We want our own steering servo for 1/10-scale electric road cars, the digital kind that plugs into the receiver. Club racers are asking for something lower and lighter than a standard servo. It has to give 0.73 N m at stall for a few seconds, hold 0.24 N m for as long as they like, and swing 60 degrees in 0.12 s, all at 6 V. That stall is a 3.7 kg pull on a 20 mm horn. A pulse of 1 to 2 ms should steer it 60 degrees to either side. The receiver's supply can't give more than 2.5 A. The car has a servo saver for crashes.

It drops into the usual bay, 42 x 22 mm, and bolts down through grommets in four 4.5 mm holes on 49.8 x 9.8 mm. Under the mounting face there's 25 mm of room, and above it 15 mm including the spline. Each end of the bay has a slot 10 mm wide for a lead. Horns are the 23-tooth type, 5.9 mm across and 3.5 mm deep, with a 3 mm tapping screw. The receiver has three 0.64 mm square pins at 2.54 mm. Keep it under 45 g with the lead. Tracks are dry but dusty, and people will pull the plug out by its wires, so allow for 80 N there.

Plan on 20,000 a year. We mould, turn, mill and cut small gears ourselves, and have the usual suppliers for pressings, die castings, sintered parts, rubber, springs, printed labels, assembled boards, motors and bearings.

The designer's answer:

**What the steering asks for**

The stall torque of 0.73 N m on a 20 mm horn is a pull of 0.73 / 0.020 = 36.5 N at the spline. That is the worst outside load in normal running. Crashes go to the car's servo saver. The speed, 60 degrees in 0.12 s, is 500 degrees a second or 83 rpm.

The bay limits the body to under 42 x 22 mm, so I take 41 x 21. With side walls of 1.9 mm, the width leaves 17.2 mm for a motor.

**A motor that fills the width**

A brushed iron-core motor 17 mm across and 14 long fits that gap. With the gears below, a winding for 14,500 rpm would take 0.117 s for the 60 degrees at full unloaded speed, and about 0.015 s more by estimate to run the rotor up from rest. That is 0.132 s, too slow, so the winding is 25% faster and turns at 18,100 rpm unloaded. Left alone it would stall at 7.75 mN m and 2.8 A, more than the receiver can give. The controller holds it to 2.2 A, which gives 7.75 x 2.2 / 2.8 = 6.1 mN m and spares the teeth. The motor stands upright, so every axis is parallel and every gear is a spur gear. Laid on its side it would need 17 mm of height in place of 14, and a right-angle first mesh.

The motor fixes the gear ratio within a window. For speed, the run-up leaves 0.12 - 0.015 = 0.105 s, or 95.2 rpm, so the ratio may be at most 18,100 / 95.2 = 190. For torque, with 25% lost in the train, it must be at least 0.73 / (0.0061 x 0.75) = 160. I choose 170.3.

**Four meshes on one line**

The top case is 19 mm wide inside and the largest wheel is 17.2 mm across, so there is hardly room to stagger the axes, and they all lie on the centre line.

Three meshes would need about 5.5 : 1 each. The last wheel would then have 50 teeth in 17 mm, a module of 0.34, and carry 0.73 / 0.0085 = 86 N. Four meshes allow a last pair of 9 and 19 teeth at module 0.8, with 0.73 / 0.0076 = 96 N on teeth more than twice as thick. The four are 9:56, 9:42, 9:25 and 9:19, with modules of 0.3, 0.4, 0.6 and 0.8 and faces of 0.8, 1.8, 2.6 and 4 mm.

To fold this into the length, gears 1 and 3 share one pin in the middle. Gear 2's axis falls 0.48 mm from the motor's, so its pin can't reach the deck: the motor pinion is there. A hood over the pinion carries that pin, and gear 2 stands over the hood like a hat.

**Plastic teeth, and what they cost**

Steel is the alternative for the last three gears. They hold about 1.9 cm³, so steel would weigh 15 g against 2.6 g in nylon, and take the servo from 40 g to about 52 g. They are moulded in PA6-GF30. I estimate peaks of 86 to 96 MPa in the root fillets of the last two meshes at stall. Damp nylon of this grade breaks near 110, and gear 1's pinion peaks at 59 where acetal yields at 65, so this is still to be tested.

Gear 1 is acetal, so that both fast meshes run unlike materials: acetal on brass and acetal on nylon. The motor pinion is brass, turned and hobbed.

Nylon swells in room air. The gears are moulded to their dry size, and the three nylon meshes stand 0.03 mm wide on centres for the damp to take up. The case is PBT-GF30, which takes up little water and keeps the centres.

**Pins and bearings under the stall**

Gear 3's two tooth forces, 96 and 50 N, push the same way. On a pin of 1.48 mm held 10.35 mm apart they bend it with about 286 N mm, and 286 / 0.318 mm³ is 900 MPa. The pins are therefore hardened bearing steel. They sit in blind holes at both ends, so closing the case captures them.

The output shaft has a ball bearing at each end, their middles 8.25 mm apart. The horn's pull acts up to 5.75 mm above the upper one, and the teeth push with 96 / cos 20° = 102 N, 1.55 mm above the lower one.

- Lower: 102 x 6.7 / 8.25 + 36.5 x 5.75 / 8.25 = 108 N, on a 5 x 9 x 2.5 bearing rated 168 N static.
- Upper: 81 N from horn and teeth, on a 6 x 10 x 3 bearing with shields against dust.

Outer rings are pressed into full round seats and inner rings slide on, so no press passes through the balls.

**Knowing the angle, and stopping**

A potentiometer under the deck reads the output gear directly. Its shaft passes up through the hollow boss of the lower bearing into a socket with crush ribs, so there is no play between gear and wiper. A lug on the gear meets two buttressed ribs in the top case at 90 degrees either way. That is 30 beyond the commanded travel, and inside the potentiometer's 220.

**Three case pieces, four screws**

The stack from below is floor 1 mm, solder room 0.8, board 0.8, motor 14, motor boss 0.8, which puts the deck's top at 17.4. The train and upper bearing take it to 31.05 and the roof to 31.8.

The mounting tabs belong to the top case, which also holds the upper bearing, so that bearing's load reaches the car without crossing a seam. The lower bearing's load crosses one. Four 2 x 22 thread-forming screws run from the cover through the middle case into the top case and clamp all three. Stepped lips at both seams keep dust out.

At 20,000 a year all case pieces and plastic gears are injection moulded. That asks for draft, round roots and cores that pull straight. Moulded holes alone would scatter the gear centres, so the pin holes and the gears' bores are drilled in jigs, and the motor's seat is reamed in the same jig as the deck's pin holes.

**Board and lead**

One board lies flat across the bottom. Motor tags and potentiometer legs solder straight into it, so the only wires inside are the lead's own. Its controller holds stalls and reversals to 2.2 A and cuts back to the rated current after 3 s of stall. The three wires leave through a rubber bush at the output end. Its slot gives 10 mm x 5.5 mm = 55 mm² of bond, or 1.5 MPa at 80 N. Plug housing and contacts are bought.

**Assembly and service**

1. Pins go into the deck, and the motor with its pinion goes in from below on silicone.
2. Gear 1, gear 2, the output gear and gear 3 go on from above, greased, and the top case closes over them.
3. The servo is turned over. The potentiometer is pressed in by the rear end of its shaft while a nest backs the spline, then screwed.
4. The board, with lead and bush attached, drops over pegs, tags and legs and is soldered.
5. Cover, four screws, label and plug follow.

For new gears, the four screws come out and the top case lifts off.

**Check against the brief**

- Stall torque 0.73 N m: 0.77 worked out. The margin is 6% and rests on an assumed 75% efficiency, so to be tested.
- Holding 0.24 N m: 2.1 mN m x 170.3 x 0.75 = 0.27 N m; the motor's heating is to be tested.
- 60 degrees in 0.12 s: 0.094 s at full unloaded speed, and running the rotor up from rest adds about 0.015 s by estimate. That makes 0.109 s, to be timed from rest.
- 60 degrees either side: the travel is there, with stops at 90; the response to the pulse depends on the firmware, as does the current limit. The firmware isn't part of this design, and has to be written and then tested.
- 2.5 A: held to 2.2 A. Left alone the motor would draw 2.8 A at stall, and a reversal at speed nearly twice that, so both rest on the controller's limit, to be tested.
- Bay 42 x 22: met, 41.1 x 21 at the widest. The lead's bush is 7.8 wide in the 10 mm slot.
- 25 mm below and 15 above the mounting face: met, 22.3 and 13.0.
- Horn and receiver pins: met, with 23 teeth, 5.9 across and 3.5 long, a 2.5 bore for the screw, and contacts for 0.64 pins at 2.54. Mounting holes: 4.5 on 49.8 x 9.8, met at the top face; draft narrows them to 4.4 below, which the grommets take up.
- 45 g: met, 39.9 g by the mass budget.
- Dust: lips and shields are there, with a 0.16 mm gap round the shaft; to be tested.
- 80 N on the lead: not shown. The bush's flange bears on at most 7.8 x 4.8 - 6.2 x 3.2 = 17.6 mm², so at least 4.5 MPa on rubber, and each crimp and latch takes 80 / 3 = 27 N. Their strength is to be worked out, and the lead to be tested.
- 20,000 a year: moulding suits it, but the hours for drilling, soldering and assembly are still to be worked out.

The weak spots are my own trades. Gear 1's pinion and the last two meshes have little in reserve at stall and won't bear endless stalls. How many they must bear is still to be asked of the buyer, and their fatigue worked out for it before release. Lost motion at the horn is about 1.3 degrees by estimate; less play would risk binding teeth or pins. A replacement output gear has to be pushed on from above, and with the board in place that push lands on the potentiometer. The board needs a hole there, to back the shaft's rear end, which isn't in the model yet.

design.py (build123d, millimetres) builds the pieces and their assembly, and ends with product, the parts list, where each made piece names the folder of its shop programs. Its other words: bodies: what moves as one, the first standing still; joins: how the copies of a body hold; joints: a tree, each at 0 in the pose drawn; stops: copies that meet at the end of a range; couples: gears, screws, belts and cables; cables: drawn only; order: each copy with the way it comes from, and how far; show: about six seconds of the product at work; stands: false if it is held, hung or bolted down; mounted: what a wall, door or bench holds; part_of: the larger machine; yearly: how many are made in a year; spec: the ratings, loads, sizes and flows of such a product; drives: what moves each axis; tools: tool points with their payload; tolerances: datums, sizes and fits that matter, by piece. Part 1 of 2:

FILE: design.py
"""Digital RC servo of semi-low profile with plastic gears: 0.73 N m, and 60 degrees in 0.12 s, at 6 V."""

from math import acos, cos, hypot, pi, radians, sin, sqrt, tan

from build123d import *


# Case. Heights count from the base.
LENGTH, WIDTH, HEIGHT = 41, 21, 31.8
CORNER_R = 1
LOWER_SEAM, UPPER_SEAM, SHOULDER = 6.5, 16.4, 29.6
SEAM_BREAK = 0.15
DRAFT, RIB_DRAFT, SHUT_OFF = 0.5, 1, 3
FIT = 0.1  # play a side between moulded faces
LEAD_IN, SMALL_LEAD_IN = 0.3, 0.1
RIB, ROOT_R = 1, 0.25

# Top case
TOP_WALL = 1
STEP_FOOT, STEP_TOP, STEP_R = (36.6, 20), (35.2, 18.8), 0.6
EDGE_R = 0.3
CEILING, EAVES = 30.5, 28.3  # under the roof step and under the shoulder
VAULT_FOOT, VAULT_TOP = (34.6, 18), (33.6, 17)  # the hollow of the roof step
OVER_TABS, TAB_WIDTH, TAB_THICK, TAB_Z, TAB_R = 55.8, 17.6, 2.4, 22.3, 0.7
TAB_EDGE_R, TAB_BLEND_R = 0.15, 0.3
MOUNT_D, MOUNT_PITCH = 4.5, (49.8, 9.8)  # for the grommets of a standard-size servo bay
NOTCH_R, NOTCH_DEPTH = 3.2, 1
SHAFT_HOLE_D, SHAFT_HOLE_R = 6.3, 0.2
LABEL, LABEL_X, LABEL_THICK, LABEL_R = (14, 16), 9.4, 0.15, 0.5
LABEL_SUNK, LABEL_PLAY = 0.3, 0.15
SEAT_WALL, HUB_D = 1.1, 3.6
STOP_Z, STOP_THICK, BUTTRESS_LONG = 26, 2.2, 3.8

# Middle case
WALL = 1.9
LIP, LIP_HIGH = 0.9, 1
DECK, DECK_THICK = 17.4, 1
POCKET_Z, POCKET_REACH = 8, 5  # the motor pocket's lower edge, and where its arc ends before the axis
JOURNAL_FOOT_D, DECK_RIB_HIGH = 5.9, 1.6
PIN_BOSS_D, THRUST_D, THRUST_HIGH = 3.4, 3, 0.2
HOOD_D, HOOD_ROOM, HOOD_TOP, HOOD_BOSS_TOP = 7, 19.5, 20.4, 23.2  # over the motor pinion
PILLAR, PILLAR_X, PILLAR_PEG_D, PILLAR_PEG_Y = (1.3, 2.8), -13.8, 1.2, 7.2  # two pillars peg the board, and the cover clamps it against them

# Bottom cover
BEVEL_ANGLE, BEVEL_HIGH = 20, 1.7
COVER_WALL = 1.4
FOOT, FOOT_HIGH, FOOT_SLOPE = (31.6, 17.8), 0.9, 15
WELL, FLOOR = (29.6, 15.6), 1  # room for the solder joints

# Screws
SCREW_PITCH = (35.4, 15.4)
SCREW_D, SCREW_LEAD, CASE_SCREW_LONG, POT_SCREW_LONG = 2, 0.6, 22, 5  # thread-forming, so they don't shake loose
HEAD_D, HEAD_HIGH, HEAD_SEAT, CROSS = 3, 0.6, 1.3, (1.9, 0.4, 0.9)  # JCIS 10-70 small pan head
CLEAR_D, PILOT_D, PILOT_END = 2.2, 1.7, 27  # the pilot narrows to 0.8 d at the screw's tip; the thread grips over 2.6 d
POST_R, TOP_POST_R = 2.05, 1.75

# Gear train, 170.3 : 1. A mesh is (module, pinion's teeth, wheel's teeth, addendum, shift, bias, backlash, tip play). Pinions are shifted out and wheels in,
# and the bias thickens the wheel's teeth at the pinion's cost. With the nylon conditioned and one pair bearing the stall at its highest point, the root fillets peak at:
#   mesh   force   pinion   wheel    contact ratio, and with the centres 0.07 wide
#   1       4 N    44 MPa   46 MPa   1.34, 1.11
#   2      17 N    59 MPa   71 MPa   1.33, 1.16
#   3      50 N    90 MPa   91 MPa   1.21, 1.10
#   4      96 N    86 MPa   96 MPa   1.19, 1.10
# Gear 1's acetal yields at 65 MPa and the damp nylon of the others breaks at 110. The rated torque gives a third of these stresses.
# Lost motion at the output, from teeth, pins and lower bearing, is 1.3 degrees once the nylon is conditioned; it lies inside the control loop.
NYLON_PLAY = (0.03, 0.25)  # backlash once conditioned, and the play under the mating tips in modules
ACETAL_PLAY = (0.06, 0.35)  # the same for the first mesh, whose wheel grows over the warm motor
SWELL = 0.03  # the nylon gears are drawn dry, as moulded; their centres stand this much wide, and the damp of the air takes it up
MESH_1 = (0.3, 9, 56, 0.95, 0.45, -0.02, *ACETAL_PLAY)  # motor to gear 1
MESH_2 = (0.4, 9, 42, 0.95, 0.45, -0.05, *NYLON_PLAY)  # gear 1 to gear 2
MESH_3 = (0.6, 9, 25, 0.85, 0.35, 0.05, *NYLON_PLAY)  # gear 2 to gear 3
MESH_4 = (0.8, 9, 19, 0.85, 0.4, 0.1, *NYLON_PLAY)  # gear 3 to the output
PRESSURE_ANGLE = 20
FACE_1, FACE_2, FACE_3, FACE_4, OVERHANG = 0.8, 1.8, 2.6, 4, 0.8  # the output wheel reaches below its pinion
GAP, END_PLAY = 0.2, 0.15
GEAR_END_PLAY = 0.2  # of the gears on their pins, under the roof's bosses
GEAR_PLACE, CASE_PLACE = 0.045, 0.06  # plus or minus, on each face that sets that play
HOLE_POSITION = 0.05  # the zone that holds the axis of each pin hole in its case, and of each bore in its teeth
WHEEL_GAP, FAST_GAP = 0.3, 0.35  # the second over gear 1, whose rim may float 0.2 and rock 0.06, and gear 2's rock 0.04
PIN_HOLE_D, PIN_D = 1.5, 1.48  # gears, deck and roof are drilled in jigs; each pin is caught between two blind holes
MIDDLE_PIN_LONG, SECOND_PIN_LONG, PIN_TOP, PIN_END_PLAY = 15, 9, 30.2, 0.3
THRUST_COLLAR = (2.9, 0.15)  # on gear 1, under gear 3
DRUM_D, DRUM_BORE = 9.8, 7.6  # gear 2 stands over the hood like a hat
RECESS_D, WEB_RECESS = 10, 0.6  # in the top of gear 3
DRUM_R = 0.6
PINION_LONG, PINION_BORE, KNURL_D = 1.5, 1.5, 1.55  # the bore has the size of the motor's shaft, so only the knurl's crests bite


def centres(mesh):
    return mesh[0] * (mesh[1] + mesh[2]) / 2


def ratio(mesh):
    return mesh[2] / mesh[1]


def wheel_tip(mesh):
    return mesh[0] * (mesh[2] / 2 + mesh[3] - mesh[4])


OUTPUT_X = -11.3
MIDDLE_X = OUTPUT_X + centres(MESH_4) + SWELL
SECOND_X = MIDDLE_X + centres(MESH_3) + SWELL
MOTOR_X = MIDDLE_X + centres(MESH_1)
GEAR_1_Z = DECK + THRUST_HIGH
GEAR_2_Z = GEAR_1_Z + FACE_1 + FAST_GAP
GEAR_3_Z = GEAR_2_Z + FACE_2 + WHEEL_GAP
OUTPUT_Z = GEAR_3_Z - OVERHANG
DRUM_TOP = WHEEL_4_TOP = GEAR_3_Z + FACE_4
WHEEL_3_Z = WHEEL_4_TOP + WHEEL_GAP
TRAIN_TOP = WHEEL_3_Z + FACE_3
BOSS_Z = TRAIN_TOP + GEAR_END_PLAY
MIDDLE_PIN_Z, SECOND_PIN_Z = PIN_TOP - MIDDLE_PIN_LONG, PIN_TOP - SECOND_PIN_LONG
DECK_PIN_HOLES = [(MIDDLE_X, GEAR_1_Z, MIDDLE_PIN_Z - GEAR_1_Z), (SECOND_X, HOOD_BOSS_TOP, SECOND_PIN_Z - HOOD_BOSS_TOP)]  # x, mouth, depth
TOP_PIN_HOLES = [(x, BOSS_Z, PIN_TOP + PIN_END_PLAY - BOSS_Z) for x in (MIDDLE_X, SECOND_X)]

# Output gear and its bearings (bore, outside, width)
UPPER_BEARING, LOWER_BEARING = (6, 10, 3), (5, 9, 2.5)  # MR106ZZ, shielded against dust, and MR95, which bears 110 N of its static 168
UPPER_BEARING_Z = BOSS_Z + FIT
SEAT_PRESS, JOURNAL_SLIP = 0.04, 0.02  # on diameter: outer rings are pressed into full round seats, inner rings slide on their journals
SEAT_BAND, JOURNAL_BAND, PIN_HOLE_BAND = [-0.04, 0.055], [-0.06, 0.02], [-0.015, 0.01]  # under and over the sizes as drawn
RING, RING_PLAY, CAGE_BACK, RELIEF = 0.45, 0.03, 0.2, 0.1
SPLINE_D, SPLINE_ROOT_D, SPLINE_TEETH, SPLINE_PROUD = 5.9, 5.3, 23, 3.5  # 23-tooth servo horn spline, parallel
HORN_BORE, HORN_MOUTH, CROWN_R = 2.5, 0.2, 0.8
HORN_BORE_DEEP = 7  # for a 3 mm tapping screw
MARK_D, MARK_R, MARK_ANGLE = 0.7, 2.1, 225  # index mark for the horn
COLLAR_D = 6.5
LUG_WIDE, LUG_REACH, LUG_HIGH = 2.8, 7.3, 2.8  # lower than the collar, so that it passes under the bearing's outer ring
TRAVEL = 90  # to either stop

# Motor
MOTOR_D, MOTOR_LONG, MOTOR_SHAFT_D = 17, 14, 1.5
MOTOR_BOSS_D, MOTOR_BOSS_HIGH, TAIL_D, TAIL_HIGH = 5, 0.8, 4.5, 1.2
TAG, TAG_PITCH = (1.4, 0.3, 1.3), 12.4
ARMATURE_D, ARMATURE_LONG, COMMUTATOR_D, POLE_SLOT, AIR_GAP = 11.5, 8, 3, 1, 0.2
MOTOR_END, WINDING_HEAD, CAN_R, MOTOR_SLIP, ROTOR_FLOAT = 1.2, 1, 0.6, 0.03, 0.1
MOTOR_PLAY = 0.15  # on diameter, for the glue round the can
MOTOR_SEAT_D, MOTOR_SEAT_DEEP, PINION_ROOM_D = 5.02, 1, 4.8  # the seat centres the motor by its boss, and is reamed in the pins' jig
PEG_D, PEG_HIGH, PEG_Y, PEG_HOLE = 1.3, 0.7, 5.5, (1.5, 0.9)  # clocks the motor by a hole in its face
MOTOR_Z = DECK - MOTOR_BOSS_HIGH
PINION_Z = DECK + FIT

# Potentiometer
POT_SIZE, POT_THICK, POT_Z, POT_R, POT_WALL, WIPER_D = 10, 4.2, 13.8, 0.6, 1, 7
POT_NECK_D, POT_NECK_HIGH, POT_SEAT_D = 4.4, 2, 6.6
POT_SHAFT_D, POT_FLATS, POT_SHAFT_TOP, POT_SLIP, WIPER_FLOAT = 3, 2, 26, 0.04, 0.05
POT_STUB_D = 2  # the shaft's rear end comes through the body, and takes the press tool
POT_PLAY = 0.2  # on diameter, round neck and shaft: the output gear centres the potentiometer before its screw is driven
GRIP, GRIP_PITCH, GRIP_LEAD = 0.1, 1.3, 0.8  # crush ribs on the flats: how tight, how far apart, and their lead-in
EAR_REACH, EAR_WIDE, EAR_THICK = 7.4, 4, 0.8
POT_PIN, POT_PIN_Y, POT_PIN_PITCH = (0.6, 0.3, 8.3), 4.2, 2  # long legs, which stand through the board
EAR_Z = POT_Z - POT_THICK

# Control board
BOARD, BOARD_THICK, BOARD_PLAY = (36.8, 17.6), 0.8, 0.35
BOARD_Z = MOTOR_Z - MOTOR_LONG - BOARD_THICK
BOARD_TOP = BOARD_Z + BOARD_THICK
LEDGE_Z = BOARD_Z - FIT  # the cover touches the board under the pillars only, so that closing it doesn't bend it
TAIL_HOLE_D, TAG_HOLE_D, PEG_HOLE_D, POT_HOLE_D = 4.7, 1.7, 1.3, 1
LEAD_PAD_X, LEAD_PAD_PITCH, LEAD_HOLE_D = -13.6, 2, 0.9

# Lead, bush and plug
WIRE_D = 1.4
BUSH_NECK, BUSH_FLANGE, BUSH_FLANGE_THICK, BUSH_NOSE = (6.2, 3.2), (7.8, 4.8), 0.85, 2
BUSH_R, BUSH_PINCH = 0.3, 0.5  # the case squeezes the neck's rubber onto the wires by 22%
BUSH_MOUTH = 0.2  # the wires are threaded through and bonded along the whole slot, 55 mm2 for a pull of 80 N
BUSH_Z = LOWER_SEAM + BUSH_NECK[1] / 2
BUSH_X = -LENGTH / 2 + (UPPER_SEAM - BUSH_Z) * tan(radians(DRAFT))
PLUG, PLUG_AT = (13.4, 8.2, 2.6), (30.2, 14.3, 0)
PLUG_PITCH, PLUG_PIN = 2.54, 0.64  # a receiver's header: square pins at 0.1 inch
PLUG_AXIS, PLUG_BEVEL, BEVEL_FROM = 1.2, 0.6, 4.6
FINGER_FROM, FINGER_TO, FINGER_WIDE, WINDOW_TO = 3.8, 7.1, 1.7, 8.6
FINGER_BACK, WINDOW_Z, PLUG_EDGE, FUNNEL_ANGLE = 0.1, 1.9, 0.2, 15
KEY_FROM, KEY_TO, KEY_OUT, KEY_THICK = 3.2, 12.8, 1, 1
CELL, CELL_LONG, CELL_PLAY, LATCH, LATCH_RAMP = 1.8, 12.6, 0.05, 0.4, 2
BARREL_FROM, BARREL_D, BARREL_LONG, WIRE_IN, CONTACT_STRIP = 0.8, 1.65, 3, 2.4, (1.3, 0.2)
LEAD_WAY = [  # x, y, z, heading, pitch of the wires, climb
    (BUSH_X + WALL + BUSH_FLANGE_THICK, 0, BUSH_Z, 180, WIRE_D, 0),
    (BUSH_X - BUSH_FLANGE_THICK - BUSH_NOSE, 0, BUSH_Z, 180, WIRE_D, 0),
    (-29.8, 6.5, 7, 90, WIRE_D, -0.25),
    (-29.8, 25, WIRE_D / 2, 90, WIRE_D, 0),
    (-18, 37, WIRE_D / 2, 0, WIRE_D, 0),
    (-4, 25.5, WIRE_D / 2, -60, WIRE_D, 0),
    (16, 14.5, PLUG_AXIS, 0, 2, 0),
    (PLUG_AT[0], PLUG_AT[1], PLUG_AXIS, 0, PLUG_PITCH, 0),
    (PLUG_AT[0] + BARREL_FROM + WIRE_IN, PLUG_AT[1], PLUG_AXIS, 0, PLUG_PITCH, 0),
]

UP, DOWN = (Align.CENTER, Align.CENTER, Align.MIN), (Align.CENTER, Align.CENTER, Align.MAX)


def level(z, base=0, x=0):
    """The plane at height z and on the axis at x, in a piece whose own origin lies at height base."""
    return Plane((x, 0, z - base), x_dir=(1, 0, 0), z_dir=(0, 0, 1))


def lean(rise, angle=DRAFT):
    return rise * tan(radians(angle))


def plan(inset):
    return LENGTH - 2 * inset, WIDTH - 2 * inset


def rim(part, z):
    """The outer edges of the widest flat face at z."""
    faces = part.faces().filter_by(Plane.XY).filter_by_position(Axis.Z, z - 0.001, z + 0.001)
    return max((face.outer_wire() for face in faces), key=lambda wire: wire.bounding_box().diagonal).edges()


def extrude_drafted(amount, angle=DRAFT, mode=Mode.ADD):
    """Extrudes the last sketch along z. It narrows on its way, or widens if the angle is negative."""
    prisms = []
    for prism in extrude(amount=amount, mode=Mode.PRIVATE).solids():
        box = prism.bounding_box()
        start = Plane((0, 0, box.min.Z if amount > 0 else box.max.Z), z_dir=(0, 0, amount))
        prisms.append(prism.draft(prism.faces().filter_by(Plane.XY, reverse=True), start, angle))
    add(prisms, mode=mode)


def bore(d, depth, mouth=LEAD_IN, angle=0):
    """A hole from z = 0, upward or downward, with a chamfer at its mouth."""
    way = 1 if depth > 0 else -1
    with BuildPart() as hole:
        with BuildSketch(Plane.XZ):
            Polygon((0, 0), (d / 2 + mouth, 0), (d / 2, way * mouth), (d / 2 - lean(abs(depth) - mouth, angle), depth), (0, depth), align=None)
        revolve(axis=Axis.Z)
    return hole.part


def journal(d, long, lead_in):
    """The journal for an inner ring of bore d, from z = 0 upward."""
    with BuildPart() as stub:
        Cylinder((d - JOURNAL_SLIP) / 2, long, align=UP)
        chamfer(rim(stub, long), lead_in)
    return stub.part


def case_room(mouth, depth, inset, post_r):
    """The drafted hollow of a case piece from the plane of its mouth, with round roots and the four screw posts left standing."""
    with BuildPart() as room:
        with BuildSketch(mouth):
            Rectangle(*plan(inset))
        extrude_drafted(depth)
        with BuildSketch(mouth):
            with GridLocations(SCREW_PITCH[0] + 2 * post_r, SCREW_PITCH[1] + 2 * post_r, 2, 2):
                RectangleRounded(4 * post_r, 4 * post_r, post_r)
        extrude_drafted(depth, -DRAFT, Mode.SUBTRACT)
        upright = [edge for edge in room.edges() if edge.bounding_box().size.Z > abs(depth) / 2]
        fillet([edge for edge in upright if max(abs(edge.center().X) - LENGTH / 2, abs(edge.center().Y) - WIDTH / 2) > -inset - RIB / 2], 2 * ROOT_R)
        fillet(rim(room, mouth.origin.Z + depth), ROOT_R)
    return room.part


def toothed(mesh, side, first):
    """Involute outline of the pinion (side 1) or the wheel (-1); one tooth is centred on the angle first.
    Each root is one full round, tangent to the flanks where the mating tips leave them."""
    module, (addendum, shift, bias, backlash, tip_play), (teeth, mates) = mesh[0], mesh[3:], mesh[1:3][::side]
    alpha, pitch_r, mate_r, step = radians(PRESSURE_ANGLE), module * teeth / 2, module * mates / 2, 2 * pi / teeth
    tip_r, mate_tip = pitch_r + module * (addendum + side * shift), mate_r + module * (addendum - side * shift)
    base_r, root_r = pitch_r * cos(alpha), centres(mesh) - mate_tip - module * tip_play
    start_r = hypot(base_r, centres(mesh) * sin(alpha) - sqrt(mate_tip**2 - (mate_r * cos(alpha)) ** 2))
    thick = module * (pi / 2 + 2 * side * shift * tan(alpha)) - side * bias - backlash / 2
    involute = lambda angle: tan(angle) - angle
    half = lambda r: thick / (2 * pitch_r) + involute(alpha) - involute(acos(base_r / r))
    polar = lambda r, angle: Vector(r * cos(angle), r * sin(angle))
    radii = [start_r + (tip_r - start_r) * t for t in (0, 0.08, 0.3, 0.6, 1)]
    half_gap, slope = step / 2 - half(start_r), acos(base_r / start_r)
    handle = 4 / 3 * (start_r * cos(half_gap) - root_r) / cos(half_gap + slope)  # brings the root's curve down to root_r
    with BuildSketch() as outline:
        with BuildLine():
            for k in range(teeth):
                middle = radians(first) + k * step
                rising = [polar(r, middle - half(r)) for r in radii]
                falling = [polar(r, middle + half(r)) for r in reversed(radii)]
                Spline(*rising)
                ThreePointArc(rising[-1], polar(tip_r, middle), falling[0])
                Spline(*falling)
                near, far = middle + half(start_r), middle + step - half(start_r)
                Bezier(falling[-1], falling[-1] - polar(handle, near - slope), polar(start_r, far) - polar(handle, far + slope), polar(start_r, far))
        make_face()
    return outline.sketch


def pinion(mesh, toward):
    """A tooth points toward the wheel."""
    return toothed(mesh, 1, toward)


def wheel(mesh, toward):
    """A gap points toward the pinion."""
    return toothed(mesh, -1, toward + 180 / mesh[2])


def circle_at(part, d, z):
    """The round edge of diameter d at z."""
    circles = part.edges().filter_by(GeomType.CIRCLE).filter_by_position(Axis.Z, z - 0.001, z + 0.001)
    return max((edge for edge in circles if abs(2 * edge.radius - d) < GAP), key=lambda edge: edge.length)


def under_tabs():
    """The strip under both tabs of the top case, which the mould forms from below."""
    with BuildPart() as strip:
        with BuildSketch(Plane.YZ):
            rise = TAB_Z - UPPER_SEAM
            Trapezoid(TAB_WIDTH + 2 * lean(rise, SHUT_OFF), rise, 90 - SHUT_OFF, align=(Align.CENTER, Align.MIN))
        extrude(amount=OVER_TABS, both=True)
    return strip.part


def gear_1_sweep(base):
    """The room that gear 1 needs on its way down to the deck."""
    with BuildPart() as room:
        with BuildSketch(level(DECK, base, MIDDLE_X)):
            Circle(wheel_tip(MESH_1) + END_PLAY)
        extrude_drafted(DRUM_TOP - DECK, -DRAFT)
    return room.part


def make_top_case():
    at = lambda z, x=0: level(z, UPPER_SEAM, x)
    seat_r, seat_top = UPPER_BEARING[1] / 2, UPPER_BEARING_Z + UPPER_BEARING[2]
    pins, tab_top = [(MIDDLE_X, 0), (SECOND_X, 0)], TAB_Z + TAB_THICK - UPPER_SEAM
    with BuildPart() as case:
        # Walls and stepped roof
        with BuildSketch():
            RectangleRounded(LENGTH, WIDTH, CORNER_R)
        extrude_drafted(SHOULDER - UPPER_SEAM)
        fillet(rim(case, SHOULDER - UPPER_SEAM), EDGE_R)
        with BuildSketch(at(SHOULDER)):
            RectangleRounded(*STEP_FOOT, STEP_R)
        with BuildSketch(at(HEIGHT)):
            RectangleRounded(*STEP_TOP, STEP_R)
        loft(ruled=True)
        fillet(rim(case, HEIGHT - UPPER_SEAM), EDGE_R)
        # Under the tabs the end walls take their draft the other way
        with BuildPart():
            with BuildSketch():
                Rectangle(LENGTH, WIDTH)
            extrude_drafted(TAB_Z - UPPER_SEAM, -DRAFT)
            add(under_tabs(), mode=Mode.INTERSECT)
        # Mounting tabs and the label's recess
        with BuildSketch(at(TAB_Z)):
            RectangleRounded(OVER_TABS, TAB_WIDTH, TAB_R)
        extrude_drafted(TAB_THICK, RIB_DRAFT)
        tab_edges = lambda: case.edges().filter_by_position(Axis.Z, tab_top - 0.001, tab_top + 0.001)
        fillet([edge for edge in tab_edges() if abs(edge.center().X) < LENGTH / 2], TAB_BLEND_R)
        fillet([edge for edge in tab_edges() if abs(edge.center().X) > LENGTH / 2 + TAB_BLEND_R], TAB_EDGE_R)
        with BuildSketch(at(TAB_Z + TAB_THICK)):
            with GridLocations(*MOUNT_PITCH, 2, 2):
                Circle(MOUNT_D / 2)
            with GridLocations(OVER_TABS + 2 * (NOTCH_R - NOTCH_DEPTH), 0, 2, 1):
                Circle(NOTCH_R)
        extrude_drafted(-TAB_THICK, RIB_DRAFT, Mode.SUBTRACT)
        with BuildSketch(at(HEIGHT, LABEL_X)):
            RectangleRounded(LABEL[0] + 2 * LABEL_PLAY, LABEL[1] + 2 * LABEL_PLAY, LABEL_R)
        extrude_drafted(-LABEL_SUNK, SHUT_OFF, Mode.SUBTRACT)
        # Gear chamber, whose posts stand on the deck
        with BuildSketch():
            RectangleRounded(*plan(TOP_WALL), EDGE_R)
        extrude_drafted(DECK - UPPER_SEAM, mode=Mode.SUBTRACT)
        with BuildPart(mode=Mode.SUBTRACT):
            with BuildSketch(at(EAVES)):
                Rectangle(*VAULT_FOOT)
            with BuildSketch(at(CEILING)):
                Rectangle(*VAULT_TOP)
            loft(ruled=True)
            with BuildSketch(at(EAVES)):
                Rectangle(LENGTH, WIDTH)
            extrude(amount=DECK - EAVES)
            add(case_room(at(DECK), CEILING - DECK, TOP_WALL + lean(DECK - UPPER_SEAM), TOP_POST_R), mode=Mode.INTERSECT)
        # Bearing seat, pin bosses, and the ribs that tie them to the walls
        with BuildSketch(at(CEILING, OUTPUT_X)):
            Circle(seat_r + SEAT_WALL)
            Rectangle(seat_r + SEAT_WALL + GAP, 2 * seat_r, align=(Align.MAX, Align.CENTER))
        extrude_drafted(UPPER_BEARING_Z - CEILING, RIB_DRAFT)
        with BuildSketch(at(CEILING)):
            with Locations(*pins):
                Circle(HUB_D / 2)
        extrude_drafted(BOSS_Z - CEILING, RIB_DRAFT)
        with BuildSketch(at(CEILING)):
            with Locations(*pins):
                Rectangle(RIB, STEP_TOP[1])
            with Locations((OUTPUT_X + seat_r, 0)):
                Rectangle(SECOND_X - OUTPUT_X - seat_r, RIB, align=(Align.MIN, Align.CENTER))
        extrude_drafted(EAVES + GAP - CEILING, RIB_DRAFT)
        # The two stops that the output gear's lug meets, each with a buttress behind it
        with BuildSketch(at(STOP_Z, OUTPUT_X + LUG_WIDE / 2)):
            Rectangle(STOP_THICK, plan(TOP_WALL)[1], align=(Align.MIN, Align.CENTER))
            with GridLocations(0, 2 * (seat_r + SEAT_WALL), 1, 2):
                Rectangle(BUTTRESS_LONG, RIB, align=(Align.MIN, Align.CENTER))
        extrude_drafted(CEILING - STOP_Z, -DRAFT)
        with BuildSketch(at(UPPER_BEARING_Z, OUTPUT_X)):
            Circle(seat_r + LEAD_IN + FIT)
        extrude_drafted(STOP_Z - UPPER_BEARING_Z, -RIB_DRAFT, Mode.SUBTRACT)
        # Bores; the seat's floor is relieved over the inner ring
        with Locations(at(UPPER_BEARING_Z, OUTPUT_X)):
            add(bore(UPPER_BEARING[1] - SEAT_PRESS, UPPER_BEARING[2]), mode=Mode.SUBTRACT)
        with BuildSketch(at(seat_top, OUTPUT_X)):
            Circle(UPPER_BEARING[0] / 2 + RING + FIT)
        extrude(amount=RELIEF, mode=Mode.SUBTRACT)
        with BuildSketch(at(seat_top, OUTPUT_X)):
            Circle(SHAFT_HOLE_D / 2)
        extrude_drafted(HEIGHT - seat_top, -SHUT_OFF, Mode.SUBTRACT)
        fillet(circle_at(case, SHAFT_HOLE_D, HEIGHT - UPPER_SEAM), SHAFT_HOLE_R)
        for x, z, depth in TOP_PIN_HOLES:
            with Locations(at(z, x)):
                add(bore(PIN_HOLE_D, depth), mode=Mode.SUBTRACT)
        with Locations(at(DECK)), GridLocations(*SCREW_PITCH, 2, 2):
            add(bore(PILOT_D, PILOT_END - DECK, angle=DRAFT), mode=Mode.SUBTRACT)
    return case.part


def make_middle_case():
    at = lambda z, x=0: level(z, LOWER_SEAM, x)
    lip_z, soffit, foot_z = LOWER_SEAM - LIP_HIGH, DECK - DECK_THICK, MIDDLE_PIN_Z - DECK_THICK
    pocket_r, plinth = (MOTOR_D + MOTOR_PLAY) / 2, TOP_WALL + FIT
    with BuildPart() as case:
        # Walls, the plinth that locates the top case, and the lip that locates the bottom cover
        with BuildSketch(at(UPPER_SEAM)):
            RectangleRounded(LENGTH, WIDTH, CORNER_R)
        extrude_drafted(LOWER_SEAM - UPPER_SEAM)
        chamfer(rim(case, UPPER_SEAM - LOWER_SEAM), SEAM_BREAK)
        chamfer(rim(case, 0), SEAM_BREAK)
        with BuildSketch(at(UPPER_SEAM)):
            RectangleRounded(*plan(plinth), STEP_R)
        extrude_drafted(DECK - UPPER_SEAM)
        chamfer(rim(case, DECK - LOWER_SEAM), GAP)
        with BuildSketch():
            RectangleRounded(*plan(WALL - LIP), STEP_R)
        extrude_drafted(-LIP_HIGH, SHUT_OFF)
        add(case_room(at(lip_z), soffit - lip_z, WALL, POST_R), mode=Mode.SUBTRACT)
        # Motor pocket: an arc toward the potentiometer, the two side walls, and a rib on the end wall
        with BuildPart():
            with BuildSketch(at(POCKET_Z, MOTOR_X)):
                Circle(pocket_r + RIB + LEAD_IN)
            extrude_drafted(soffit - POCKET_Z, -DRAFT)
            with BuildSketch(at(POCKET_Z, MOTOR_X - POCKET_REACH)):
                Rectangle(MOTOR_D, WIDTH, align=(Align.MIN, Align.CENTER))
            extrude(amount=soffit - POCKET_Z, mode=Mode.SUBTRACT)
            with BuildSketch(at(POCKET_Z, MOTOR_X)):
                with Locations((-POCKET_REACH, 0)):
                    Rectangle(2 * RIB, plan(WALL)[1])
                Rectangle(LENGTH / 2 - WALL - MOTOR_X, 2 * RIB, align=(Align.MIN, Align.CENTER))
            extrude_drafted(soffit - POCKET_Z, -DRAFT)
            with Locations(at(POCKET_Z, MOTOR_X)):
                Cone(pocket_r + LEAD_IN + FIT, pocket_r, LEAD_IN + FIT, align=UP, mode=Mode.SUBTRACT)
        # Under the deck: the potentiometer's seat, key ribs and screw boss, and the foot of the middle pin
        with BuildSketch(at(POT_Z, OUTPUT_X)):
            Circle(POT_SEAT_D / 2)
            Rectangle(RIB, plan(WALL)[1])
            Rectangle(EAR_REACH, RIB, align=(Align.MIN, Align.CENTER))
        extrude_drafted(soffit - POT_Z, -RIB_DRAFT)
        with BuildSketch(at(POT_Z, OUTPUT_X)):
            Rectangle(RIB, plan(WALL)[1] + GAP)
            Rectangle(RIB, POT_SIZE + 2 * FIT, mode=Mode.SUBTRACT)
        extrude_drafted(-POT_THICK / 2, RIB_DRAFT)
        with BuildSketch(at(EAR_Z + EAR_THICK, OUTPUT_X + EAR_REACH)):
            Circle(EAR_WIDE / 2)
        extrude_drafted(soffit - EAR_Z - EAR_THICK, -DRAFT)
        with BuildSketch(at(foot_z, MIDDLE_X)):
            Circle(PIN_BOSS_D / 2)
            Rectangle(MIDDLE_X - OUTPUT_X - EAR_REACH, PIN_BOSS_D - RIB, align=(Align.MAX, Align.CENTER))
        extrude_drafted(soffit - foot_z, -RIB_DRAFT)
        # The board's two pillars, each with its peg
        with BuildSketch(at(BOARD_TOP, PILLAR_X)):
            with GridLocations(0, 2 * PILLAR_PEG_Y, 1, 2):
                Rectangle(*PILLAR)
        extrude_drafted(soffit - BOARD_TOP, -DRAFT)
        with BuildSketch(at(BOARD_TOP, PILLAR_X)):
            with GridLocations(0, 2 * PILLAR_PEG_Y, 1, 2):
                Circle(PILLAR_PEG_D / 2)
        extrude(amount=FIT - BOARD_THICK)
        chamfer(case.edges().group_by(Axis.Z)[0], GAP)
        # On the deck: the ribbed boss of the lower bearing, and the hood that carries the second pin
        with BuildPart():
            with BuildSketch(at(OUTPUT_Z, OUTPUT_X)):
                Circle(JOURNAL_FOOT_D / 2)
            extrude_drafted(DECK - OUTPUT_Z, -DRAFT)
            with BuildSketch(at(DECK, OUTPUT_X)):
                Rectangle(RIB, SCREW_PITCH[1])
                Rectangle(OUTPUT_X + SCREW_PITCH[0] / 2, RIB, align=(Align.MAX, Align.CENTER))
            extrude_drafted(DECK_RIB_HIGH, RIB_DRAFT)
            with BuildSketch(at(DECK, SECOND_X)):
                Circle(HOOD_D / 2)
            extrude_drafted(HOOD_TOP - DECK, RIB_DRAFT)
            with BuildSketch(at(HOOD_TOP, SECOND_X)):
                Circle(HUB_D / 2)
            extrude_drafted(HOOD_BOSS_TOP - HOOD_TOP, RIB_DRAFT)
            add(gear_1_sweep(LOWER_SEAM), mode=Mode.SUBTRACT)
        journal_top = OUTPUT_Z + LOWER_BEARING[2] - FIT
        with Locations(at(OUTPUT_Z, OUTPUT_X)):
            add(journal(LOWER_BEARING[0], journal_top - OUTPUT_Z, LEAD_IN))
        with BuildSketch(at(DECK, MIDDLE_X)):
            Circle(THRUST_D / 2)
        extrude(amount=THRUST_HIGH)
        # Bores
        with BuildSketch(at(MOTOR_Z, MOTOR_X)):
            Circle(pocket_r)
        extrude_drafted(lip_z - MOTOR_Z, -DRAFT, Mode.SUBTRACT)
        with BuildSketch(at(MOTOR_Z, MOTOR_X)):
            with Locations((0, PEG_Y)):
                Circle(PEG_D / 2)
        extrude_drafted(-PEG_HIGH, SHUT_OFF)
        with BuildSketch(at(MOTOR_Z, MOTOR_X)):
            Circle(PINION_ROOM_D / 2)
        extrude_drafted(HOOD_ROOM - MOTOR_Z, mode=Mode.SUBTRACT)
        with Locations(at(MOTOR_Z, MOTOR_X)):
            add(bore(MOTOR_SEAT_D, MOTOR_SEAT_DEEP, GAP), mode=Mode.SUBTRACT)
        with Locations(at(POT_Z, OUTPUT_X)):
            add(bore(POT_NECK_D + POT_PLAY, POT_NECK_HIGH + GAP), mode=Mode.SUBTRACT)
        with BuildSketch(at(journal_top, OUTPUT_X)):
            Circle(POT_SHAFT_D / 2 + FIT)
        extrude_drafted(POT_Z - journal_top, -DRAFT, Mode.SUBTRACT)
        with Locations(at(EAR_Z + EAR_THICK, OUTPUT_X + EAR_REACH)):
            add(bore(PILOT_D, POT_SCREW_LONG + GAP, angle=DRAFT), mode=Mode.SUBTRACT)
        for x, z, depth in DECK_PIN_HOLES:
            with Locations(at(z, x)):
                add(bore(PIN_HOLE_D, depth, SMALL_LEAD_IN), mode=Mode.SUBTRACT)
        with BuildSketch(at(DECK)):
            with GridLocations(*SCREW_PITCH, 2, 2):
                Circle(CLEAR_D / 2)
        extrude_drafted(lip_z - DECK, -DRAFT, Mode.SUBTRACT)
        # Notch for the lead bush
        with BuildSketch(at(LOWER_SEAM + BUSH_NECK[1], (WALL - LENGTH) / 2)):
            Rectangle(2 * WALL, BUSH_NECK[0])
        extrude_drafted(-BUSH_NECK[1] - LIP_HIGH, -RIB_DRAFT, Mode.SUBTRACT)
    return case.part


def make_bottom_cover():
    inset, taper = lean(UPPER_SEAM - LOWER_SEAM), lean(LOWER_SEAM - FOOT_HIGH - BEVEL_HIGH)
    rebate_z = LOWER_SEAM - LIP_HIGH
    with BuildPart() as cover:
        with BuildSketch(level(LOWER_SEAM)):
            RectangleRounded(*plan(inset), CORNER_R)
        extrude_drafted(FOOT_HIGH + BEVEL_HIGH - LOWER_SEAM)
        with BuildSketch(level(FOOT_HIGH + BEVEL_HIGH)):
            RectangleRounded(*plan(inset + taper), CORNER_R - taper)
        extrude_drafted(-BEVEL_HIGH, BEVEL_ANGLE)
        with BuildSketch(level(FOOT_HIGH)):
            RectangleRounded(*FOOT, CORNER_R)
        extrude_drafted(-FOOT_HIGH, FOOT_SLOPE)
        # Rebate for the lip, the room whose floor backs the board, and the well under the board
        with BuildSketch(level(rebate_z)):
            RectangleRounded(*plan(WALL - LIP - FIT), STEP_R)
        extrude_drafted(LIP_HIGH, -SHUT_OFF, Mode.SUBTRACT)
        add(case_room(level(rebate_z), LEDGE_Z - rebate_z, COVER_WALL, POST_R), mode=Mode.SUBTRACT)
        with BuildSketch(level(LEDGE_Z)):
            RectangleRounded(*WELL, STEP_R)
        extrude_drafted(FLOOR - LEDGE_Z, SHUT_OFF, Mode.SUBTRACT)
        # Two pads that clamp the board against the pillars
        with BuildSketch(level(BOARD_Z, x=PILLAR_X)):
            with GridLocations(0, 2 * PILLAR_PEG_Y, 1, 2):
                Rectangle(*PILLAR)
        extrude_drafted(FLOOR - BOARD_Z, -SHUT_OFF)
        # Saddle that presses the lead bush up into its notch
        with BuildSketch(level(LOWER_SEAM, x=WALL - FIT - LENGTH / 2)):
            Rectangle(LIP + GAP, BUSH_NECK[0] - GAP, align=(Align.MAX, Align.CENTER))
        extrude_drafted(LEDGE_Z - LOWER_SEAM, -DRAFT)
        # Screw holes
        with BuildSketch(level(HEAD_SEAT)):
            with GridLocations(*SCREW_PITCH, 2, 2):
                Circle(CLEAR_D / 2)
        extrude_drafted(rebate_z - HEAD_SEAT, -DRAFT, Mode.SUBTRACT)
        with BuildSketch(level(HEAD_SEAT)):
            with GridLocations(*SCREW_PITCH, 2, 2):
                Circle(HEAD_D / 2 + FIT)
        extrude_drafted(-HEAD_SEAT, -SHUT_OFF, Mode.SUBTRACT)
    return cover.part


def make_output_gear():
    at = lambda z: level(z, OUTPUT_Z)
    collar_top, top = UPPER_BEARING_Z - END_PLAY, HEIGHT + SPLINE_PROUD
    socket_z, mouth, throat = LOWER_BEARING[2] + 2 * RELIEF, POT_FLATS + 2 * LEAD_IN, POT_FLATS - 2 * GRIP
    polar = lambda d, angle: (d / 2 * cos(radians(angle)), d / 2 * sin(radians(angle)))
    with BuildPart() as gear:
        with BuildSketch():
            add(wheel(MESH_4, 0))
            # The two gaps under the lug never mesh, and are filled
            Rectangle(LUG_REACH, 2 * LUG_REACH * sin(2 * pi / MESH_4[2]), align=(Align.MAX, Align.CENTER))
        extrude(amount=WHEEL_4_TOP - OUTPUT_Z)
        # Collar under the bearing, stop lug and journal
        with BuildSketch(at(collar_top)):
            Circle(COLLAR_D / 2)
        extrude_drafted(WHEEL_4_TOP - collar_top, -DRAFT)
        fillet(circle_at(gear, COLLAR_D, WHEEL_4_TOP - OUTPUT_Z), ROOT_R)
        with BuildSketch(at(WHEEL_4_TOP)):
            Rectangle(LUG_REACH, LUG_WIDE, align=(Align.MAX, Align.CENTER))
        extrude_drafted(LUG_HIGH)
        with Locations(at(collar_top)):
            add(journal(UPPER_BEARING[0], HEIGHT - collar_top, (UPPER_BEARING[0] - JOURNAL_SLIP - SPLINE_D) / 4))
        # Spline, with a rounded crown
        with BuildPart():
            with BuildSketch(at(HEIGHT)):
                pitch = 360 / SPLINE_TEETH
                tooth = [(SPLINE_ROOT_D, -0.4), (SPLINE_D, -0.1), (SPLINE_D, 0.1), (SPLINE_ROOT_D, 0.4)]
                Polygon(*[polar(d, (k + share) * pitch) for k in range(SPLINE_TEETH) for d, share in tooth], align=None)
            extrude(amount=SPLINE_PROUD)
            with BuildPart(mode=Mode.INTERSECT) as crown:
                with BuildSketch(at(HEIGHT)):
                    Circle(UPPER_BEARING[0] / 2)
                extrude(amount=SPLINE_PROUD)
                fillet(rim(crown, top - OUTPUT_Z), CROWN_R)
        with Locations(at(top)):
            add(bore(HORN_BORE, -HORN_BORE_DEEP, HORN_MOUTH, DRAFT), mode=Mode.SUBTRACT)
            with Locations(polar(2 * MARK_R, MARK_ANGLE)):
                Sphere(MARK_D / 2, mode=Mode.SUBTRACT)
        # From below: bearing seat, and a socket whose crush ribs grip the potentiometer's flats without play
        add(bore(LOWER_BEARING[1] - SEAT_PRESS, LOWER_BEARING[2]), mode=Mode.SUBTRACT)
        with BuildSketch(Plane.XY.offset(LOWER_BEARING[2])):
            Circle(LOWER_BEARING[1] / 2 - RING)
        extrude(amount=2 * RELIEF, mode=Mode.SUBTRACT)
        with BuildSketch(Plane.XY.offset(socket_z)):
            Circle((POT_SHAFT_D + POT_PLAY) / 2)
            Rectangle(POT_FLATS + POT_PLAY, 2 * POT_SHAFT_D, mode=Mode.INTERSECT)
            with GridLocations(POT_FLATS - GRIP + 2 * ROOT_R, GRIP_PITCH, 2, 2):
                Circle(ROOT_R, mode=Mode.SUBTRACT)
        extrude(amount=POT_SHAFT_TOP + PIN_END_PLAY - OUTPUT_Z - socket_z, mode=Mode.SUBTRACT)
        with BuildPart(mode=Mode.SUBTRACT):
            with BuildSketch(Plane.XZ):
                with Locations((0, socket_z)):
                    Polygon(*[(x * wide / 2, z) for x, wide, z in ((-1, mouth, 0), (1, mouth, 0), (1, throat, GRIP_LEAD), (-1, throat, GRIP_LEAD))], align=None)
            extrude(amount=POT_SHAFT_D, both=True)
            Cylinder((POT_SHAFT_D + POT_PLAY) / 2, socket_z + GRIP_LEAD, align=UP, mode=Mode.INTERSECT)
    return gear.part


def make_gear_1():
    long = GEAR_3_Z - GEAR_1_Z
    with BuildPart() as gear:
        with BuildSketch():
            add(wheel(MESH_1, 0))
        extrude(amount=FACE_1)
        with BuildSketch():
            add(pinion(MESH_2, 0))
        extrude(amount=long - THRUST_COLLAR[1])
        Cylinder(THRUST_COLLAR[0] / 2, long, align=UP)
        add(bore(PIN_HOLE_D, long, GAP), mode=Mode.SUBTRACT)
    return gear.part


def make_gear_2():
    at = lambda z: level(z, GEAR_2_Z)
    with BuildPart() as gear:
        with BuildSketch():
            add(wheel(MESH_2, 180))
        extrude(amount=FACE_2)
        with BuildSketch(Plane.XY.offset(FACE_2)):
            Circle(DRUM_D / 2)
        extrude_drafted(DRUM_TOP - GEAR_2_Z - FACE_2, RIB_DRAFT)
        fillet(rim(gear, DRUM_TOP - GEAR_2_Z), DRUM_R)
        fillet(circle_at(gear, DRUM_D, FACE_2), 2 * ROOT_R)
        with BuildSketch(at(DRUM_TOP)):
            add(pinion(MESH_3, 180))
        extrude(amount=TRAIN_TOP - DRUM_TOP)
        add(bore(DRUM_BORE, HOOD_BOSS_TOP - GEAR_2_Z, angle=RIB_DRAFT), mode=Mode.SUBTRACT)
        fillet(circle_at(gear, DRUM_BORE, HOOD_BOSS_TOP - GEAR_2_Z), 2 * ROOT_R)
        with Locations(at(HOOD_BOSS_TOP)):
            add(bore(PIN_HOLE_D, TRAIN_TOP - HOOD_BOSS_TOP), mode=Mode.SUBTRACT)
    return gear.part


def make_gear_3():
    at = lambda z: level(z, GEAR_3_Z)
    with BuildPart() as gear:
        with BuildSketch():
            add(pinion(MESH_4, 180))
        extrude(amount=WHEEL_3_Z - GEAR_3_Z)
        with BuildSketch(at(WHEEL_3_Z)):
            add(wheel(MESH_3, 0))
        extrude(amount=FACE_3)
        with BuildSketch(at(TRAIN_TOP)):
            Circle(RECESS_D / 2)
            Circle(HUB_D / 2, mode=Mode.SUBTRACT)
        extrude_drafted(-WEB_RECESS, SHUT_OFF, Mode.SUBTRACT)
        fillet([circle_at(gear, d, TRAIN_TOP - WEB_RECESS - GEAR_3_Z) for d in (RECESS_D, HUB_D)], ROOT_R)
        add(bore(PIN_HOLE_D, TRAIN_TOP - GEAR_3_Z), mode=Mode.SUBTRACT)
    return gear.part


def make_motor_pinion():
    with BuildPart() as gear:
        with BuildSketch():
            add(pinion(MESH_1, 0))
        extrude(amount=PINION_LONG)
        add(bore(PINION_BORE, PINION_LONG, SMALL_LEAD_IN), mode=Mode.SUBTRACT)
    return gear.part


def make_lead_bush():
    """Its axis is z, outward from the case wall's outer face."""
    neck = WALL - lean(UPPER_SEAM - BUSH_Z)
    with BuildPart() as bush:
        with BuildSketch():
            RectangleRounded(*BUSH_FLANGE, BUSH_R)
        extrude(amount=BUSH_FLANGE_THICK)
        with BuildSketch(Plane.XY.offset(BUSH_FLANGE_THICK)):
            RectangleRounded(*BUSH_NECK, BUSH_R)
        extrude_drafted(BUSH_NOSE, SHUT_OFF)
        with BuildSketch():
            RectangleRounded(BUSH_NECK[0], BUSH_NECK[1] + BUSH_PINCH, BUSH_R)
        extrude(amount=-neck)
        with BuildSketch(Plane.XY.offset(-neck)):
            RectangleRounded(*BUSH_FLANGE, BUSH_R)
        extrude(amount=-BUSH_FLANGE_THICK)
        with BuildSketch():
            SlotOverall(3 * WIRE_D, WIRE_D)
        extrude(amount=BUSH_NOSE + BUSH_FLANGE_THICK, both=True, mode=Mode.SUBTRACT)
        chamfer(bush.faces().sort_by(Axis.Z)[-1].inner_wires()[0].edges(), BUSH_MOUTH)
    return bush.part


def make_label():
    with BuildPart() as label:
        with BuildSketch():
            RectangleRounded(*LABEL, LABEL_R)
        extrude(amount=LABEL_THICK)
    return label.part


def make_control_board():
    relief_r = POST_R + BOARD_PLAY
    with BuildPart() as board:
        with BuildSketch():
            Rectangle(*BOARD)
            with GridLocations(SCREW_PITCH[0] + 2 * relief_r, SCREW_PITCH[1] + 2 * relief_r, 2, 2):
                RectangleRounded(4 * relief_r, 4 * relief_r, relief_r, mode=Mode.SUBTRACT)
            with Locations((MOTOR_X, 0)):
                Circle(TAIL_HOLE_D / 2, mode=Mode.SUBTRACT)
                with GridLocations(0, TAG_PITCH, 1, 2):
                    Circle(TAG_HOLE_D / 2, mode=Mode.SUBTRACT)
            with Locations((LEAD_PAD_X, 0)), GridLocations(0, LEAD_PAD_PITCH, 1, 3):
                Circle(LEAD_HOLE_D / 2, mode=Mode.SUBTRACT)
            with Locations((OUTPUT_X, POT_PIN_Y)), GridLocations(POT_PIN_PITCH, 0, 3, 1):
                Circle(POT_HOLE_D / 2, mode=Mode.SUBTRACT)
            with Locations((PILLAR_X, 0)), GridLocations(0, 2 * PILLAR_PEG_Y, 1, 2):
                Circle(PEG_HOLE_D / 2, mode=Mode.SUBTRACT)
        extrude(amount=BOARD_THICK)
    return board.part


# Bought parts


def make_motor_stator():
    """Can with its magnets, both bearing bosses and the two tags; z = 0 is the front face."""
    with BuildPart() as can:
        Cylinder(MOTOR_D / 2, MOTOR_LONG, align=DOWN)
        fillet(rim(can, 0), CAN_R)
        Cylinder(MOTOR_BOSS_D / 2, MOTOR_BOSS_HIGH, align=UP)
        with Locations((0, 0, -MOTOR_LONG)):
            Cylinder(TAIL_D / 2, TAIL_HIGH, align=DOWN)
            with GridLocations(0, TAG_PITCH, 1, 2):
                Box(*TAG, align=DOWN)
        chamfer(rim(can, -MOTOR_LONG - TAIL_HIGH), EDGE_R)
        with Locations((0, 0, -MOTOR_END)):
            Cylinder(ARMATURE_D / 2 + AIR_GAP, MOTOR_LONG - 2 * MOTOR_END, align=DOWN, mode=Mode.SUBTRACT)
        with Locations((0, 0, MOTOR_BOSS_HIGH)):
            Cylinder((MOTOR_SHAFT_D + MOTOR_SLIP) / 2, MOTOR_LONG + MOTOR_BOSS_HIGH, align=DOWN, mode=Mode.SUBTRACT)
        with Locations((0, PEG_Y, 0)):
            Cylinder(PEG_HOLE[0] / 2, PEG_HOLE[1], align=DOWN, mode=Mode.SUBTRACT)
    return can.part


def make_motor_rotor():
    """Shaft with its knurled end, three-pole armature and commutator."""
    with BuildPart() as rotor:
        with Locations((0, 0, -MOTOR_END - WINDING_HEAD)):
            Cylinder(ARMATURE_D / 2, ARMATURE_LONG, align=DOWN)
            with PolarLocations(ARMATURE_D / 2, 3):
                Box(ARMATURE_D / 2, POLE_SLOT, ARMATURE_LONG, align=DOWN, mode=Mode.SUBTRACT)
        with Locations((0, 0, -MOTOR_END - ROTOR_FLOAT)):
            Cylinder(COMMUTATOR_D / 2, MOTOR_LONG - 2 * (MOTOR_END + ROTOR_FLOAT), align=DOWN)
        shaft_top = PINION_Z + PINION_LONG - MOTOR_Z
        with Locations((0, 0, shaft_top)):
            Cylinder(MOTOR_SHAFT_D / 2, shaft_top + MOTOR_LONG - ROTOR_FLOAT, align=DOWN)
            Cylinder(KNURL_D / 2, PINION_LONG, align=DOWN)  # plain, at the knurl's crests
        chamfer(rim(rotor, shaft_top), SMALL_LEAD_IN)
    return rotor.part


def make_potentiometer_body():
    """z = 0 is the face that lies on the seat."""
    with BuildPart() as body:
        with BuildSketch():
            RectangleRounded(POT_SIZE, POT_SIZE, POT_R)
        extrude(amount=-POT_THICK)
        Cylinder(POT_NECK_D / 2, POT_NECK_HIGH, align=UP)
        with BuildSketch(Plane.XY.offset(-POT_THICK)):
            SlotCenterPoint((EAR_REACH / 2, 0), (EAR_REACH, 0), EAR_WIDE)
            with Locations((EAR_REACH, 0)):
                Circle(CLEAR_D / 2, mode=Mode.SUBTRACT)
        extrude(amount=EAR_THICK)
        with Locations((0, POT_PIN_Y, -POT_THICK)), GridLocations(POT_PIN_PITCH, 0, 3, 1):
            Box(*POT_PIN, align=DOWN)
        with Locations((0, 0, POT_NECK_HIGH)):
            Cylinder((POT_SHAFT_D + POT_SLIP) / 2, POT_NECK_HIGH + POT_WALL, align=DOWN, mode=Mode.SUBTRACT)
        with Locations((0, 0, -POT_WALL)):
            Cylinder(WIPER_D / 2 + GAP, POT_THICK - 2 * POT_WALL, align=DOWN, mode=Mode.SUBTRACT)
        Cylinder((POT_STUB_D + POT_SLIP) / 2, POT_THICK, align=DOWN, mode=Mode.SUBTRACT)
    return body.part


def make_potentiometer_shaft():
    with BuildPart() as shaft:
        with Locations((0, 0, -POT_WALL - WIPER_FLOAT)):
            Cylinder(WIPER_D / 2, POT_THICK - 2 * (POT_WALL + WIPER_FLOAT), align=DOWN)
            Cylinder(POT_SHAFT_D / 2, POT_SHAFT_TOP - POT_Z + POT_WALL + WIPER_FLOAT, align=UP)
        Cylinder(POT_STUB_D / 2, POT_THICK, align=DOWN)
        with Locations((0, 0, OUTPUT_Z + LOWER_BEARING[2] - GAP - POT_Z)), GridLocations(POT_FLATS + POT_SHAFT_D, 0, 2, 1):
            Box(POT_SHAFT_D, POT_SHAFT_D, POT_SHAFT_TOP, align=UP, mode=Mode.SUBTRACT)
        chamfer(rim(shaft, POT_SHAFT_TOP - POT_Z), LEAD_IN)
    return shaft.part

def inner_ring(size):
    with BuildPart() as ring:
        Cylinder(size[0] / 2 + RING, size[2], align=UP)
        Hole(size[0] / 2)
    return ring.part


def outer_ring(size):
    """With the balls, cage and any shields, which lie back from its faces."""
    with BuildPart() as ring:
        Cylinder(size[1] / 2, size[2], align=UP)
        Hole(size[1] / 2 - RING)
        with BuildSketch(Plane.XY.offset(CAGE_BACK)):
            Circle(size[1] / 2 - RING)
            Circle(size[0] / 2 + RING + RING_PLAY, mode=Mode.SUBTRACT)
        extrude(amount=size[2] - 2 * CAGE_BACK)
    return ring.part


def dowel(long):
    with BuildPart() as pin:
        Cylinder(PIN_D / 2, long, align=UP)
        chamfer(pin.edges().filter_by(GeomType.CIRCLE), PIN_D / 10)
    return pin.part


def screw(long):
    """Small pan head with a cross recess; z = 0 is the bearing face."""
    with BuildPart() as part:
        Cylinder(HEAD_D / 2, HEAD_HIGH, align=UP)
        fillet(rim(part, HEAD_HIGH), HEAD_HIGH - GAP)
        Cylinder(SCREW_D / 2, long, align=DOWN)
        chamfer(rim(part, -long), LEAD_IN)
        for plane in (Plane.XZ, Plane.YZ):
            with BuildSketch(plane):
                Polygon((-CROSS[0] / 2, HEAD_HIGH), (-CROSS[1], HEAD_HIGH - CROSS[2]), (CROSS[1], HEAD_HIGH - CROSS[2]), (CROSS[0] / 2, HEAD_HIGH), align=None)
            extrude(amount=CROSS[1] / 2, both=True, mode=Mode.SUBTRACT)
    return part.part


def make_plug_housing():
    """x runs from the wires' end to the mouth; the key rib is on the signal side."""
    long, wide, high = PLUG
    cell_top, finger_top = PLUG_AXIS + CELL / 2, high - FINGER_BACK
    with BuildPart() as plug:
        Box(*PLUG, align=(Align.MIN, Align.CENTER, Align.MIN))
        # The two lower edges are bevelled where the plug enters its socket
        with BuildSketch(Plane.YZ.offset(BEVEL_FROM)):
            with GridLocations(wide, 0, 2, 1):
                RegularPolygon(PLUG_BEVEL, 4)
        extrude(amount=long, mode=Mode.SUBTRACT)
        chamfer(plug.faces().sort_by(Axis.X)[-1].edges(), PLUG_EDGE)
        with BuildSketch(Plane.XY.offset(finger_top)):
            with Locations((KEY_FROM, wide / 2)):
                Trapezoid(KEY_TO - KEY_FROM, KEY_OUT, 60, align=(Align.MIN, Align.MIN))
        extrude(amount=-KEY_THICK)
        # Three cells, open to the rear, with a funnel for each pin at the mouth
        with Locations((0, 0, PLUG_AXIS)), GridLocations(0, PLUG_PITCH, 1, 3):
            Box(CELL_LONG, CELL, CELL, align=(Align.MIN, Align.CENTER, Align.CENTER), mode=Mode.SUBTRACT)
        with BuildSketch(Plane.YZ.offset(long)):
            with Locations((0, PLUG_AXIS)), GridLocations(PLUG_PITCH, 0, 3, 1):
                Rectangle(2 * PLUG_PIN, 2 * PLUG_PIN)
        extrude(amount=CELL_LONG - long, taper=FUNNEL_ANGLE, mode=Mode.SUBTRACT)
        # The window, and three fingers whose ramped noses latch behind the contacts
        with Locations((FINGER_FROM, 0, WINDOW_Z)):
            Box(WINDOW_TO - FINGER_FROM, wide, high, align=(Align.MIN, Align.CENTER, Align.MIN), mode=Mode.SUBTRACT)
        for k in (-1, 0, 1):
            with BuildSketch(Plane.XZ.offset(k * PLUG_PITCH)):
                Polygon((FINGER_FROM, cell_top), (FINGER_TO - LATCH_RAMP, cell_top), (FINGER_TO, cell_top - LATCH), (FINGER_TO, finger_top), (FINGER_FROM, finger_top), align=None)
            extrude(amount=FINGER_WIDE / 2, both=True)
    return plug.part


def make_socket_contact():
    """Crimp barrel, strip and box, along x from the plug's rear face."""
    side, along = CELL - 2 * CELL_PLAY, (Align.MIN, Align.CENTER, Align.CENTER)
    with BuildPart() as contact:
        with Locations((FINGER_TO + CELL_PLAY, 0, 0)):
            Box(CELL_LONG - FINGER_TO - 2 * CELL_PLAY, side, side, align=along)
        with Locations((BARREL_FROM, 0, (CONTACT_STRIP[1] - side) / 2)):
            Box(FINGER_TO, *CONTACT_STRIP, align=along)
        with BuildSketch(Plane.YZ.offset(BARREL_FROM)):
            Circle(BARREL_D / 2)
        extrude(amount=BARREL_LONG)
        with BuildSketch(Plane.YZ.offset(BARREL_FROM)):
            Circle(WIRE_D / 2)
        extrude(amount=WIRE_IN, mode=Mode.SUBTRACT)
        with Locations((FINGER_TO + PLUG_PIN, 0, 0)):
            Box(CELL_LONG, PLUG_PIN, PLUG_PIN, align=along, mode=Mode.SUBTRACT)
    return contact.part


def lead_wire(k, finish):
    """One wire of the lead, from its hole in the board to its contact: k is -1, 0 or 1."""
    through = [["case", [LEAD_PAD_X, k * LEAD_PAD_PITCH, BOARD_TOP], [0, 0, 1]]]
    for x, y, z, heading, pitch, climb in LEAD_WAY:
        dx, dy = cos(radians(heading)), sin(radians(heading))
        through.append(["case", [x + k * pitch * dy, y - k * pitch * dx, z], [dx, dy, climb]])
    return {"d": WIRE_D, "finish": finish, "through": through}


if __name__ == "__main__":
    case_screw, contact = screw(CASE_SCREW_LONG), make_socket_contact()
    corners = GridLocations(*SCREW_PITCH, 2, 2).local_locations
    assembly = Compound(children=[
        Location((0, 0, LOWER_SEAM)) * make_middle_case(),  # Middle case-1
        Location((0, 0, UPPER_SEAM)) * make_top_case(),  # Top case-1
        Location((0, 0, 0)) * make_bottom_cover(),  # Bottom cover-1
        Location((LABEL_X, 0, HEIGHT - LABEL_SUNK)) * make_label(),  # Label-1
        *[corner * Location((0, 0, HEAD_SEAT), (180, 0, 0)) * case_screw for corner in corners],  # Case screw
        Location((OUTPUT_X, 0, OUTPUT_Z)) * make_output_gear(),  # Output gear-1
        Location((MIDDLE_X, 0, GEAR_3_Z)) * make_gear_3(),  # Gear 3-1
        Location((SECOND_X, 0, GEAR_2_Z)) * make_gear_2(),  # Gear 2-1
        Location((MIDDLE_X, 0, GEAR_1_Z)) * make_gear_1(),  # Gear 1-1
        Location((MIDDLE_X, 0, MIDDLE_PIN_Z)) * dowel(MIDDLE_PIN_LONG),  # Middle pin-1
        Location((SECOND_X, 0, SECOND_PIN_Z)) * dowel(SECOND_PIN_LONG),  # Second pin-1
        Location((OUTPUT_X, 0, UPPER_BEARING_Z)) * inner_ring(UPPER_BEARING),  # Upper bearing inner ring-1
        Location((OUTPUT_X, 0, UPPER_BEARING_Z)) * outer_ring(UPPER_BEARING),  # Upper bearing outer ring-1
        Location((OUTPUT_X, 0, OUTPUT_Z)) * inner_ring(LOWER_BEARING),  # Lower bearing inner ring-1
        Location((OUTPUT_X, 0, OUTPUT_Z)) * outer_ring(LOWER_BEARING),  # Lower bearing outer ring-1
        Location((MOTOR_X, 0, MOTOR_Z)) * make_motor_stator(),  # Motor stator-1
        Location((MOTOR_X, 0, MOTOR_Z)) * make_motor_rotor(),  # Motor rotor-1
        Location((MOTOR_X, 0, PINION_Z), (0, 0, 180)) * make_motor_pinion(),  # Motor pinion-1
        Location((OUTPUT_X, 0, POT_Z)) * make_potentiometer_body(),  # Potentiometer body-1
        Location((OUTPUT_X, 0, POT_Z)) * make_potentiometer_shaft(),  # Potentiometer shaft-1
        Location((OUTPUT_X + EAR_REACH, 0, EAR_Z), (180, 0, 0)) * screw(POT_SCREW_LONG),  # Potentiometer screw-1
        Location((0, 0, BOARD_Z)) * make_control_board(),  # Control board-1
        Location(Plane((BUSH_X, 0, BUSH_Z), x_dir=(0, 1, 0), z_dir=(-1, 0, 0))) * make_lead_bush(),  # Lead bush-1
        Location(PLUG_AT) * make_plug_housing(),  # Plug housing-1
        *[Location(PLUG_AT) * Location((0, k * PLUG_PITCH, PLUG_AXIS)) * contact for k in (-1, 0, 1)],  # Socket contact
    ])

MOTOR = "brushed iron-core DC motor 17 x 14, 6 V, 18100 rpm, stall 7.75 mN m at 2.8 A, knurled 1.5 shaft, insulating end cap"
POTENTIOMETER = "servo potentiometer 5 kohm linear, 220 degrees, 10 x 10, flatted 3 mm through shaft, long board pins"
ABOVE, BELOW = [0, 0, 1], [0, 0, -1]
tapping = lambda long: [{"male": True, "d": SCREW_D, "pitch": -SCREW_LEAD, "from": [0, 0, 0], "to": [0, 0, -long]}]
hinge = lambda name, x, z: {"name": name, "type": "hinge", "on": "case", "moves": name, "at": [x, 0, z], "axis": ABOVE}
held = lambda x, z, size: {"at": [x, 0, z], "size": size}
held_axis = lambda x, z, size: {**held(x, z, size), "position": HOLE_POSITION}
held_holes = lambda holes, base: [held_axis(x - PIN_HOLE_D / 2, mouth + depth / 2 - base, PIN_HOLE_BAND) for x, mouth, depth in holes]
held_seat = lambda x, z, bearing: held(x, z + bearing[2] / 2, SEAT_BAND)
held_journal = lambda x, z, bearing: held(x - (bearing[0] - JOURNAL_SLIP) / 2, z + bearing[2] / 2, JOURNAL_BAND)
held_thrust = lambda x, z, place: {"at": [x + (PIN_HOLE_D + THRUST_D) / 4, 0, z], "place": place}
held_seam = lambda z: {"at": [0, (TOP_WALL - WIDTH) / 2, z], "place": CASE_PLACE}
held_gear = lambda foot, top: [held_axis(0, (foot + top) / 2, "H9"), held_thrust(0, foot, GEAR_PLACE), held_thrust(0, top, GEAR_PLACE)]


def held_case(base, datums, holes):
    """The drawing of a case piece: its datums, and each pin hole with the thrust face round its mouth."""
    thrust = [held_thrust(x, mouth - base, CASE_PLACE) for x, mouth, _ in holes]
    return {"datums": [datum["at"] for datum in datums], "features": [*datums, *held_holes(holes, base), *thrust]}


MIDDLE_DATUMS = [
    held_seam(UPPER_SEAM - LOWER_SEAM),
    held_journal(OUTPUT_X, OUTPUT_Z - LOWER_SEAM, LOWER_BEARING),
    held_axis(MOTOR_X + MOTOR_SEAT_D / 2, MOTOR_Z + MOTOR_SEAT_DEEP / 2 - LOWER_SEAM, "H7"),
]
